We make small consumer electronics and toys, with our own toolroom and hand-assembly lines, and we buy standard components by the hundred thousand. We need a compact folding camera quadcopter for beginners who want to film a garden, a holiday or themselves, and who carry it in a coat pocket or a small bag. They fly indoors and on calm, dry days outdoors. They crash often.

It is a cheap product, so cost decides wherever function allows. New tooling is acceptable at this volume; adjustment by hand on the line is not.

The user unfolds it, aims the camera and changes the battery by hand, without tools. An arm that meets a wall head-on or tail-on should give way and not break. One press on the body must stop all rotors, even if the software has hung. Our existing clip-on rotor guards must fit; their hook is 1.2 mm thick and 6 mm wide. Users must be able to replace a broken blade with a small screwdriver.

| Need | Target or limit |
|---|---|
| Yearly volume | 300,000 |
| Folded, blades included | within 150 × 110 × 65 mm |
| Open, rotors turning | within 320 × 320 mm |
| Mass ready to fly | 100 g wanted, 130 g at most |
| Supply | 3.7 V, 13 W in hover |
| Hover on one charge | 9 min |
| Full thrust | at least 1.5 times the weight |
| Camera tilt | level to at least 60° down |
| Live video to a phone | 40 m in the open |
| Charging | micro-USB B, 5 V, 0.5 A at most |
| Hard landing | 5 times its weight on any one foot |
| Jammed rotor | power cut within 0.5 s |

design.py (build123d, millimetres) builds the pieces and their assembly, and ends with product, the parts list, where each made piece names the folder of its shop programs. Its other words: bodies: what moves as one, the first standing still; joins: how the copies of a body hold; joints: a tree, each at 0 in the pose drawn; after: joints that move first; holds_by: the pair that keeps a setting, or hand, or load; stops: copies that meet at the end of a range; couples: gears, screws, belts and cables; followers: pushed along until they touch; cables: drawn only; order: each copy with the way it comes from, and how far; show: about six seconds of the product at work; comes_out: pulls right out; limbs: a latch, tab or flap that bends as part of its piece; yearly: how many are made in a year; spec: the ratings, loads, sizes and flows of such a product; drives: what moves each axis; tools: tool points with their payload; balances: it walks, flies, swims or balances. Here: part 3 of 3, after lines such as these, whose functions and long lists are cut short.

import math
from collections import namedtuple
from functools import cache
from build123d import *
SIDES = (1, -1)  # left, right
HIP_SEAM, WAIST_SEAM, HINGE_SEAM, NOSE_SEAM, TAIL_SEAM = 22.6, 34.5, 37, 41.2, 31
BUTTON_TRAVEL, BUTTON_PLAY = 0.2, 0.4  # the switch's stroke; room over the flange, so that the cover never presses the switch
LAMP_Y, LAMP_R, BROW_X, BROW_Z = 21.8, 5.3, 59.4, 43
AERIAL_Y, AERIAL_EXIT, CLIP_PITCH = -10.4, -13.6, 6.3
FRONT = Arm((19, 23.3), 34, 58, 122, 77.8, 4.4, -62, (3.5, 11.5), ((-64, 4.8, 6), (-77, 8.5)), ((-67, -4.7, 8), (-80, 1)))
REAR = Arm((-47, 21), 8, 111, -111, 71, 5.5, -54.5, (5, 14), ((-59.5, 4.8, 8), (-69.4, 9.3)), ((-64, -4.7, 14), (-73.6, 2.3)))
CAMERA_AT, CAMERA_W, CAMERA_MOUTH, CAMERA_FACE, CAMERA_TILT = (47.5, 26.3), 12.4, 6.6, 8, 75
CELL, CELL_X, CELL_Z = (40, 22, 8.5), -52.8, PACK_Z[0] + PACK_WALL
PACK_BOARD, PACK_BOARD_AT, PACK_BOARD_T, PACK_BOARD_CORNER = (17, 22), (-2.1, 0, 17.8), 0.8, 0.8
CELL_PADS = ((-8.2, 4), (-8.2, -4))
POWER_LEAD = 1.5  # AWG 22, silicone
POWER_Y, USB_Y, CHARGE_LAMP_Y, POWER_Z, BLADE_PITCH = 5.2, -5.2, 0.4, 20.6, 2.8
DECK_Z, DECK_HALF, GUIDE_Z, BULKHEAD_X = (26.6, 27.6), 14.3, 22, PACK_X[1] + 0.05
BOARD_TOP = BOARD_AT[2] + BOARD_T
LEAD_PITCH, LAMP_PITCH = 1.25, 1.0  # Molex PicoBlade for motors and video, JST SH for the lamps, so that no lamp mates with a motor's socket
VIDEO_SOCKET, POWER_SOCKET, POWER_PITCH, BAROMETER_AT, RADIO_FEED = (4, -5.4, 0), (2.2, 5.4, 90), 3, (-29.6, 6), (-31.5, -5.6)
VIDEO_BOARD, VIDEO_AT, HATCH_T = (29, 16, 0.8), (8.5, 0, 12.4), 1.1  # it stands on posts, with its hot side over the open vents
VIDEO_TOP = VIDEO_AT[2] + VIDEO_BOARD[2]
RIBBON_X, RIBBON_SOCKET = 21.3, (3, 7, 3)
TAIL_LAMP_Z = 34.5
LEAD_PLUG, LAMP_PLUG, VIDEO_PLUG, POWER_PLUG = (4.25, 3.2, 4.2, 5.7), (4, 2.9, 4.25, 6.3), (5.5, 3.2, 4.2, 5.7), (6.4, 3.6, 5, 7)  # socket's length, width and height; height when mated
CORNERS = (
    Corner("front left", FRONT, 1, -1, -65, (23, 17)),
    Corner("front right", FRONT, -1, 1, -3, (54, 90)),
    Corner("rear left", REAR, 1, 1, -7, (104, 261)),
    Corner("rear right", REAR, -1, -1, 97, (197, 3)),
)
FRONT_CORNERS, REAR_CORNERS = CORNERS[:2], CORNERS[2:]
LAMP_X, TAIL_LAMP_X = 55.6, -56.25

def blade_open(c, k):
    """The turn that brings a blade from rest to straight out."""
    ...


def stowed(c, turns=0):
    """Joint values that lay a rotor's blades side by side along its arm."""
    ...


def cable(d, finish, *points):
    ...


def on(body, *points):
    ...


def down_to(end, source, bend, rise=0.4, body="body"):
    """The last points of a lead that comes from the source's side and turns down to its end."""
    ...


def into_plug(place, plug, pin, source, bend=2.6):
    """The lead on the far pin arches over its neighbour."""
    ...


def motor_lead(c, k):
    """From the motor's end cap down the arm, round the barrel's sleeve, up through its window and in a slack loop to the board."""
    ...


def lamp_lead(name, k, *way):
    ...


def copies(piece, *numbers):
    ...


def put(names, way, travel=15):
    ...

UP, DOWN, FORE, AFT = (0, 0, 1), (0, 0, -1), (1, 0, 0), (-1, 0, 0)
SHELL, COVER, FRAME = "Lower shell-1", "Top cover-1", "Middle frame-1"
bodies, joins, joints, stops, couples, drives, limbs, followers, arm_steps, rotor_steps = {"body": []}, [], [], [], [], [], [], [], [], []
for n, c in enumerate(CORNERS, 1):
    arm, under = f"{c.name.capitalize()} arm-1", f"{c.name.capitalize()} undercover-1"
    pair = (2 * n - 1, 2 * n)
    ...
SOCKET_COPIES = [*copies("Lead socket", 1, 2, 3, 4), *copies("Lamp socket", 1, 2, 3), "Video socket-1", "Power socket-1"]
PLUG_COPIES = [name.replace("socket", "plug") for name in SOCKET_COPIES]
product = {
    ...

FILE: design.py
    # Rails: VBAT, 3.7 V from the cell through the pack board, the contact block, two AWG 22 leads and the 9 A power plug, 3.4 A in hover and 7.3 A at most; 2.8 V, 60 mA from the flight board's regulator; 5 V, 0.3 A from the micro-USB socket, to charge.
    # Each motor (1.1 A in hover, 1.7 A at most): a low-side transistor with a flyback diode and a shunt on the flight board, and two leads through its arm and hinge. There are no brakes or encoders.
    # A jammed rotor draws 4.3 A: the controller reads each shunt through an amplifier (0.4 V an ampere) in every pulse, and cuts all four motors after 0.2 s over 2.5 A.
    # Video board (0.25 A): VBAT through a transistor, ground and commands on three leads; it feeds the camera by the flat cable. Lamps (10 mA each): two leads each on a 1.0 mm plug, switched by one transistor.
    # Gyroscope, barometer and radio sit on the flight board. The button pulls the controller's reset, so it cuts the motors whatever the firmware does; each press turns the craft on or off. Pulling the pack cuts the supply.
    "cables": [
        *(motor_lead(c, k) for c in CORNERS for k in (0, 1)),
        *(lamp_lead(name, k, (LAMP_X - 4, side * LAMP_Y, NOSE_SEAM, 1.25), (49, side * LAMP_Y, NOSE_SEAM, 1.15), (38, side * 15, 41, 0.4), (24, side * 8.5, 40.8, 0.4)) for name, side in (("left lamp", 1), ("right lamp", -1)) for k in (0, 1)),
        *(lamp_lead("tail lamp", k, (TAIL_LAMP_X + 4, 0, TAIL_LAMP_Z, 1.25), (-50, 0, TAIL_LAMP_Z, 1.2), (-40, 0, 39.6, 0.4)) for k in (0, 1)),
        *(cable(POWER_LEAD, f"{colour} plastic", *on("body", (BULKHEAD_X + 4.3, POWER_Y + k * BLADE_PITCH / 2, POWER_Z), (15.2, 4.6 + 1.1 * k, 22), (16.5, 4 + k, 25.3), (16.6, 2.9 + 0.9 * k, 32), (16.6, 2.9 + 0.9 * k, 39.6), (15.3, 3.6 + 0.9 * k, 43),
                                                       (12, 4.9 + 1.1 * k, 44.3)), *into_plug(POWER_SOCKET, POWER_PLUG, k * POWER_PITCH / 2, (12, 4.9 + 1.1 * k), 3 * POWER_LEAD))
          for k, colour in zip(SIDES, ("red", "black"))),
        *(cable(0.6, f"{colour} plastic", *on("body", (16 + 1.25 * k, -3, VIDEO_TOP), (16 + 1.25 * k, -3, 16), (16 + 0.7 * k, -3, 22), (16 + 0.7 * k, -3.4, 38), (11.5, -3.6 + 0.7 * k, 42.4)), *into_plug(VIDEO_SOCKET, VIDEO_PLUG, LEAD_PITCH * k, (11.5, -3.6)))
          for k, colour in zip((-1, 0, 1), ("red", "black", "yellow"))),
        cable(0.3, "#b8741a plastic", *on("camera", (CAMERA_AT[0] + 1.42, 0, CAMERA_AT[1]), (CAMERA_AT[0] - CAMERA_W / 2 - 0.5, 0, CAMERA_AT[1])),  # its wave is the slack for the tilt
              *on("body", (38, 0, 24.6), (35, 0, 20.2), (31, 0, 20), (27.6, 0, 24), (23.4, 0, 24.2), (RIBBON_X, 0, 20), (RIBBON_X, 0, VIDEO_TOP + RIBBON_SOCKET[2]))),
        cable(0.6, "grey plastic", *on("body", (VIDEO_AT[0] - VIDEO_BOARD[0] / 2, -6.5, VIDEO_AT[2] + 0.4), (-9, -7, 12.2), (-12.4, AERIAL_Y + 0.5, 10.2), (-15, AERIAL_Y, 8.5), (-18.5, AERIAL_Y, 7.5), (-24, AERIAL_Y, 7.5), (-47, AERIAL_Y, 7.5), (-50, AERIAL_Y, 7.5), (-56, -11, 7.6), (-63, -14.2, 9), (-73, -19.5, 8.5))),
        cable(0.6, "black plastic", *on("body", (*RADIO_FEED, BOARD_TOP), (*RADIO_FEED, BOARD_TOP + 1.5), (-28, -5.4, 38), (-6, -3, 40))),
        *(cable(POWER_LEAD, f"{colour} plastic", *on("pack", (CELL_X + CELL[0], y, 23.2)), *down_to(Vector(x, y, PACK_BOARD_AT[2] + PACK_BOARD_T), (CELL_X, y), 3 * POWER_LEAD, 0.1, "pack")) for (x, y), colour in zip(CELL_PADS, ("red", "black"))),
    ],
    # Motors, lamps, video board and contact block come with their plugged leads, which are laid in with them
    "order": [
        *arm_steps,
        {"group": "camera", "steps": [{"put": ["Camera housing-1"]}, put(["Camera module-1"], FORE, 10), put(["Camera bezel-1"], FORE, 5), put(["Friction ring-1"], (0, 1, 0), 5), put(["Friction ring-2"], (0, -1, 0), 5)]},
        {"group": "frame", "steps": [{"put": [FRAME]}, put(["Contact block-1"], DOWN, 10), put(["Tail lamp-1"], UP, 8)]},
        {"group": "board", "steps": [{"put": ["Flight board-1"]}, put(SOCKET_COPIES, UP, 8), put(["Switch body-1", "Switch plunger-1"], UP, 5), put(["Barometer-1"], UP, 5), put(["Barometer foam-1"], UP, 6)]},
        {"group": "nose", "steps": [{"put": ["Nose insert-1"]}, put(copies("Head lamp", 1, 2), AFT, 8)]},
        {"group": "pack board", "steps": [{"put": ["Pack board-1"]}, put(["Pack socket-1", "Charge socket-1"], UP, 6)]},
        {"group": "pack", "steps": [{"put": ["Pack case-1"]}, put(["@pack board", "Cell-1"], UP), put(["Pack lid-1"], UP), put(["Pack cap-1"], AFT, 30)]},
        {"put": [SHELL]},
        put(["Belly cover-1"], UP, 40), put(copies("Belly screw", 1, 2), UP, 35), put(["Video board-1"], UP, 40), put(copies("Board screw", 3, 4), UP, 35),
        {"put": ["@camera"], "path": [[-4.2, 0, 0], [0, 0, 25]]},  # its flat cable is plugged in now, from above, and lies under the frame
        put(["@frame"], UP, 30), put(copies("Frame screw", 1, 2, 3, 4), UP, 25), put(["@board"], UP), put(copies("Board screw", 1, 2), UP),
        *(put([f"@{c.name} arm"], UP, 45) for c in CORNERS[::-1]),
        put(PLUG_COPIES, UP), put(["@nose"], UP), put(["Button-1"], UP, 6), put([COVER], UP, 40), put(copies("Body screw", *range(1, 7)), DOWN, 50),
        *rotor_steps,
        put(["@pack"], AFT, 70),
    ],
    "show": [
        {"move": {"button": BUTTON_TRAVEL}, "seconds": 0.2},
        {"light": True, "move": {"button": 0} | {f"{c.name} blade {k + 1}": blade_open(c, k) for c in CORNERS for k in (0, 1)}, "seconds": 0.6},
        {"move": {"camera tilt": CAMERA_TILT} | {f"{c.name} rotor": 4 * 360 for c in CORNERS}, "seconds": 2.4, "steady": True},
        {"move": {"camera tilt": 0} | {name: value for c in CORNERS for name, value in stowed(c, 5).items()}, "seconds": 1},
        {"move": {f"{c.name} fold": abs(REAR.fold) for c in REAR_CORNERS}, "seconds": 1},
        {"move": {f"{c.name} fold": FRONT.fold for c in FRONT_CORNERS}, "seconds": 1},
    ],
    "spec": {"grams": 100, "size": [None, None, 58], "volts": 3.7, "watts": 13, "run_hours": 0.15},
}
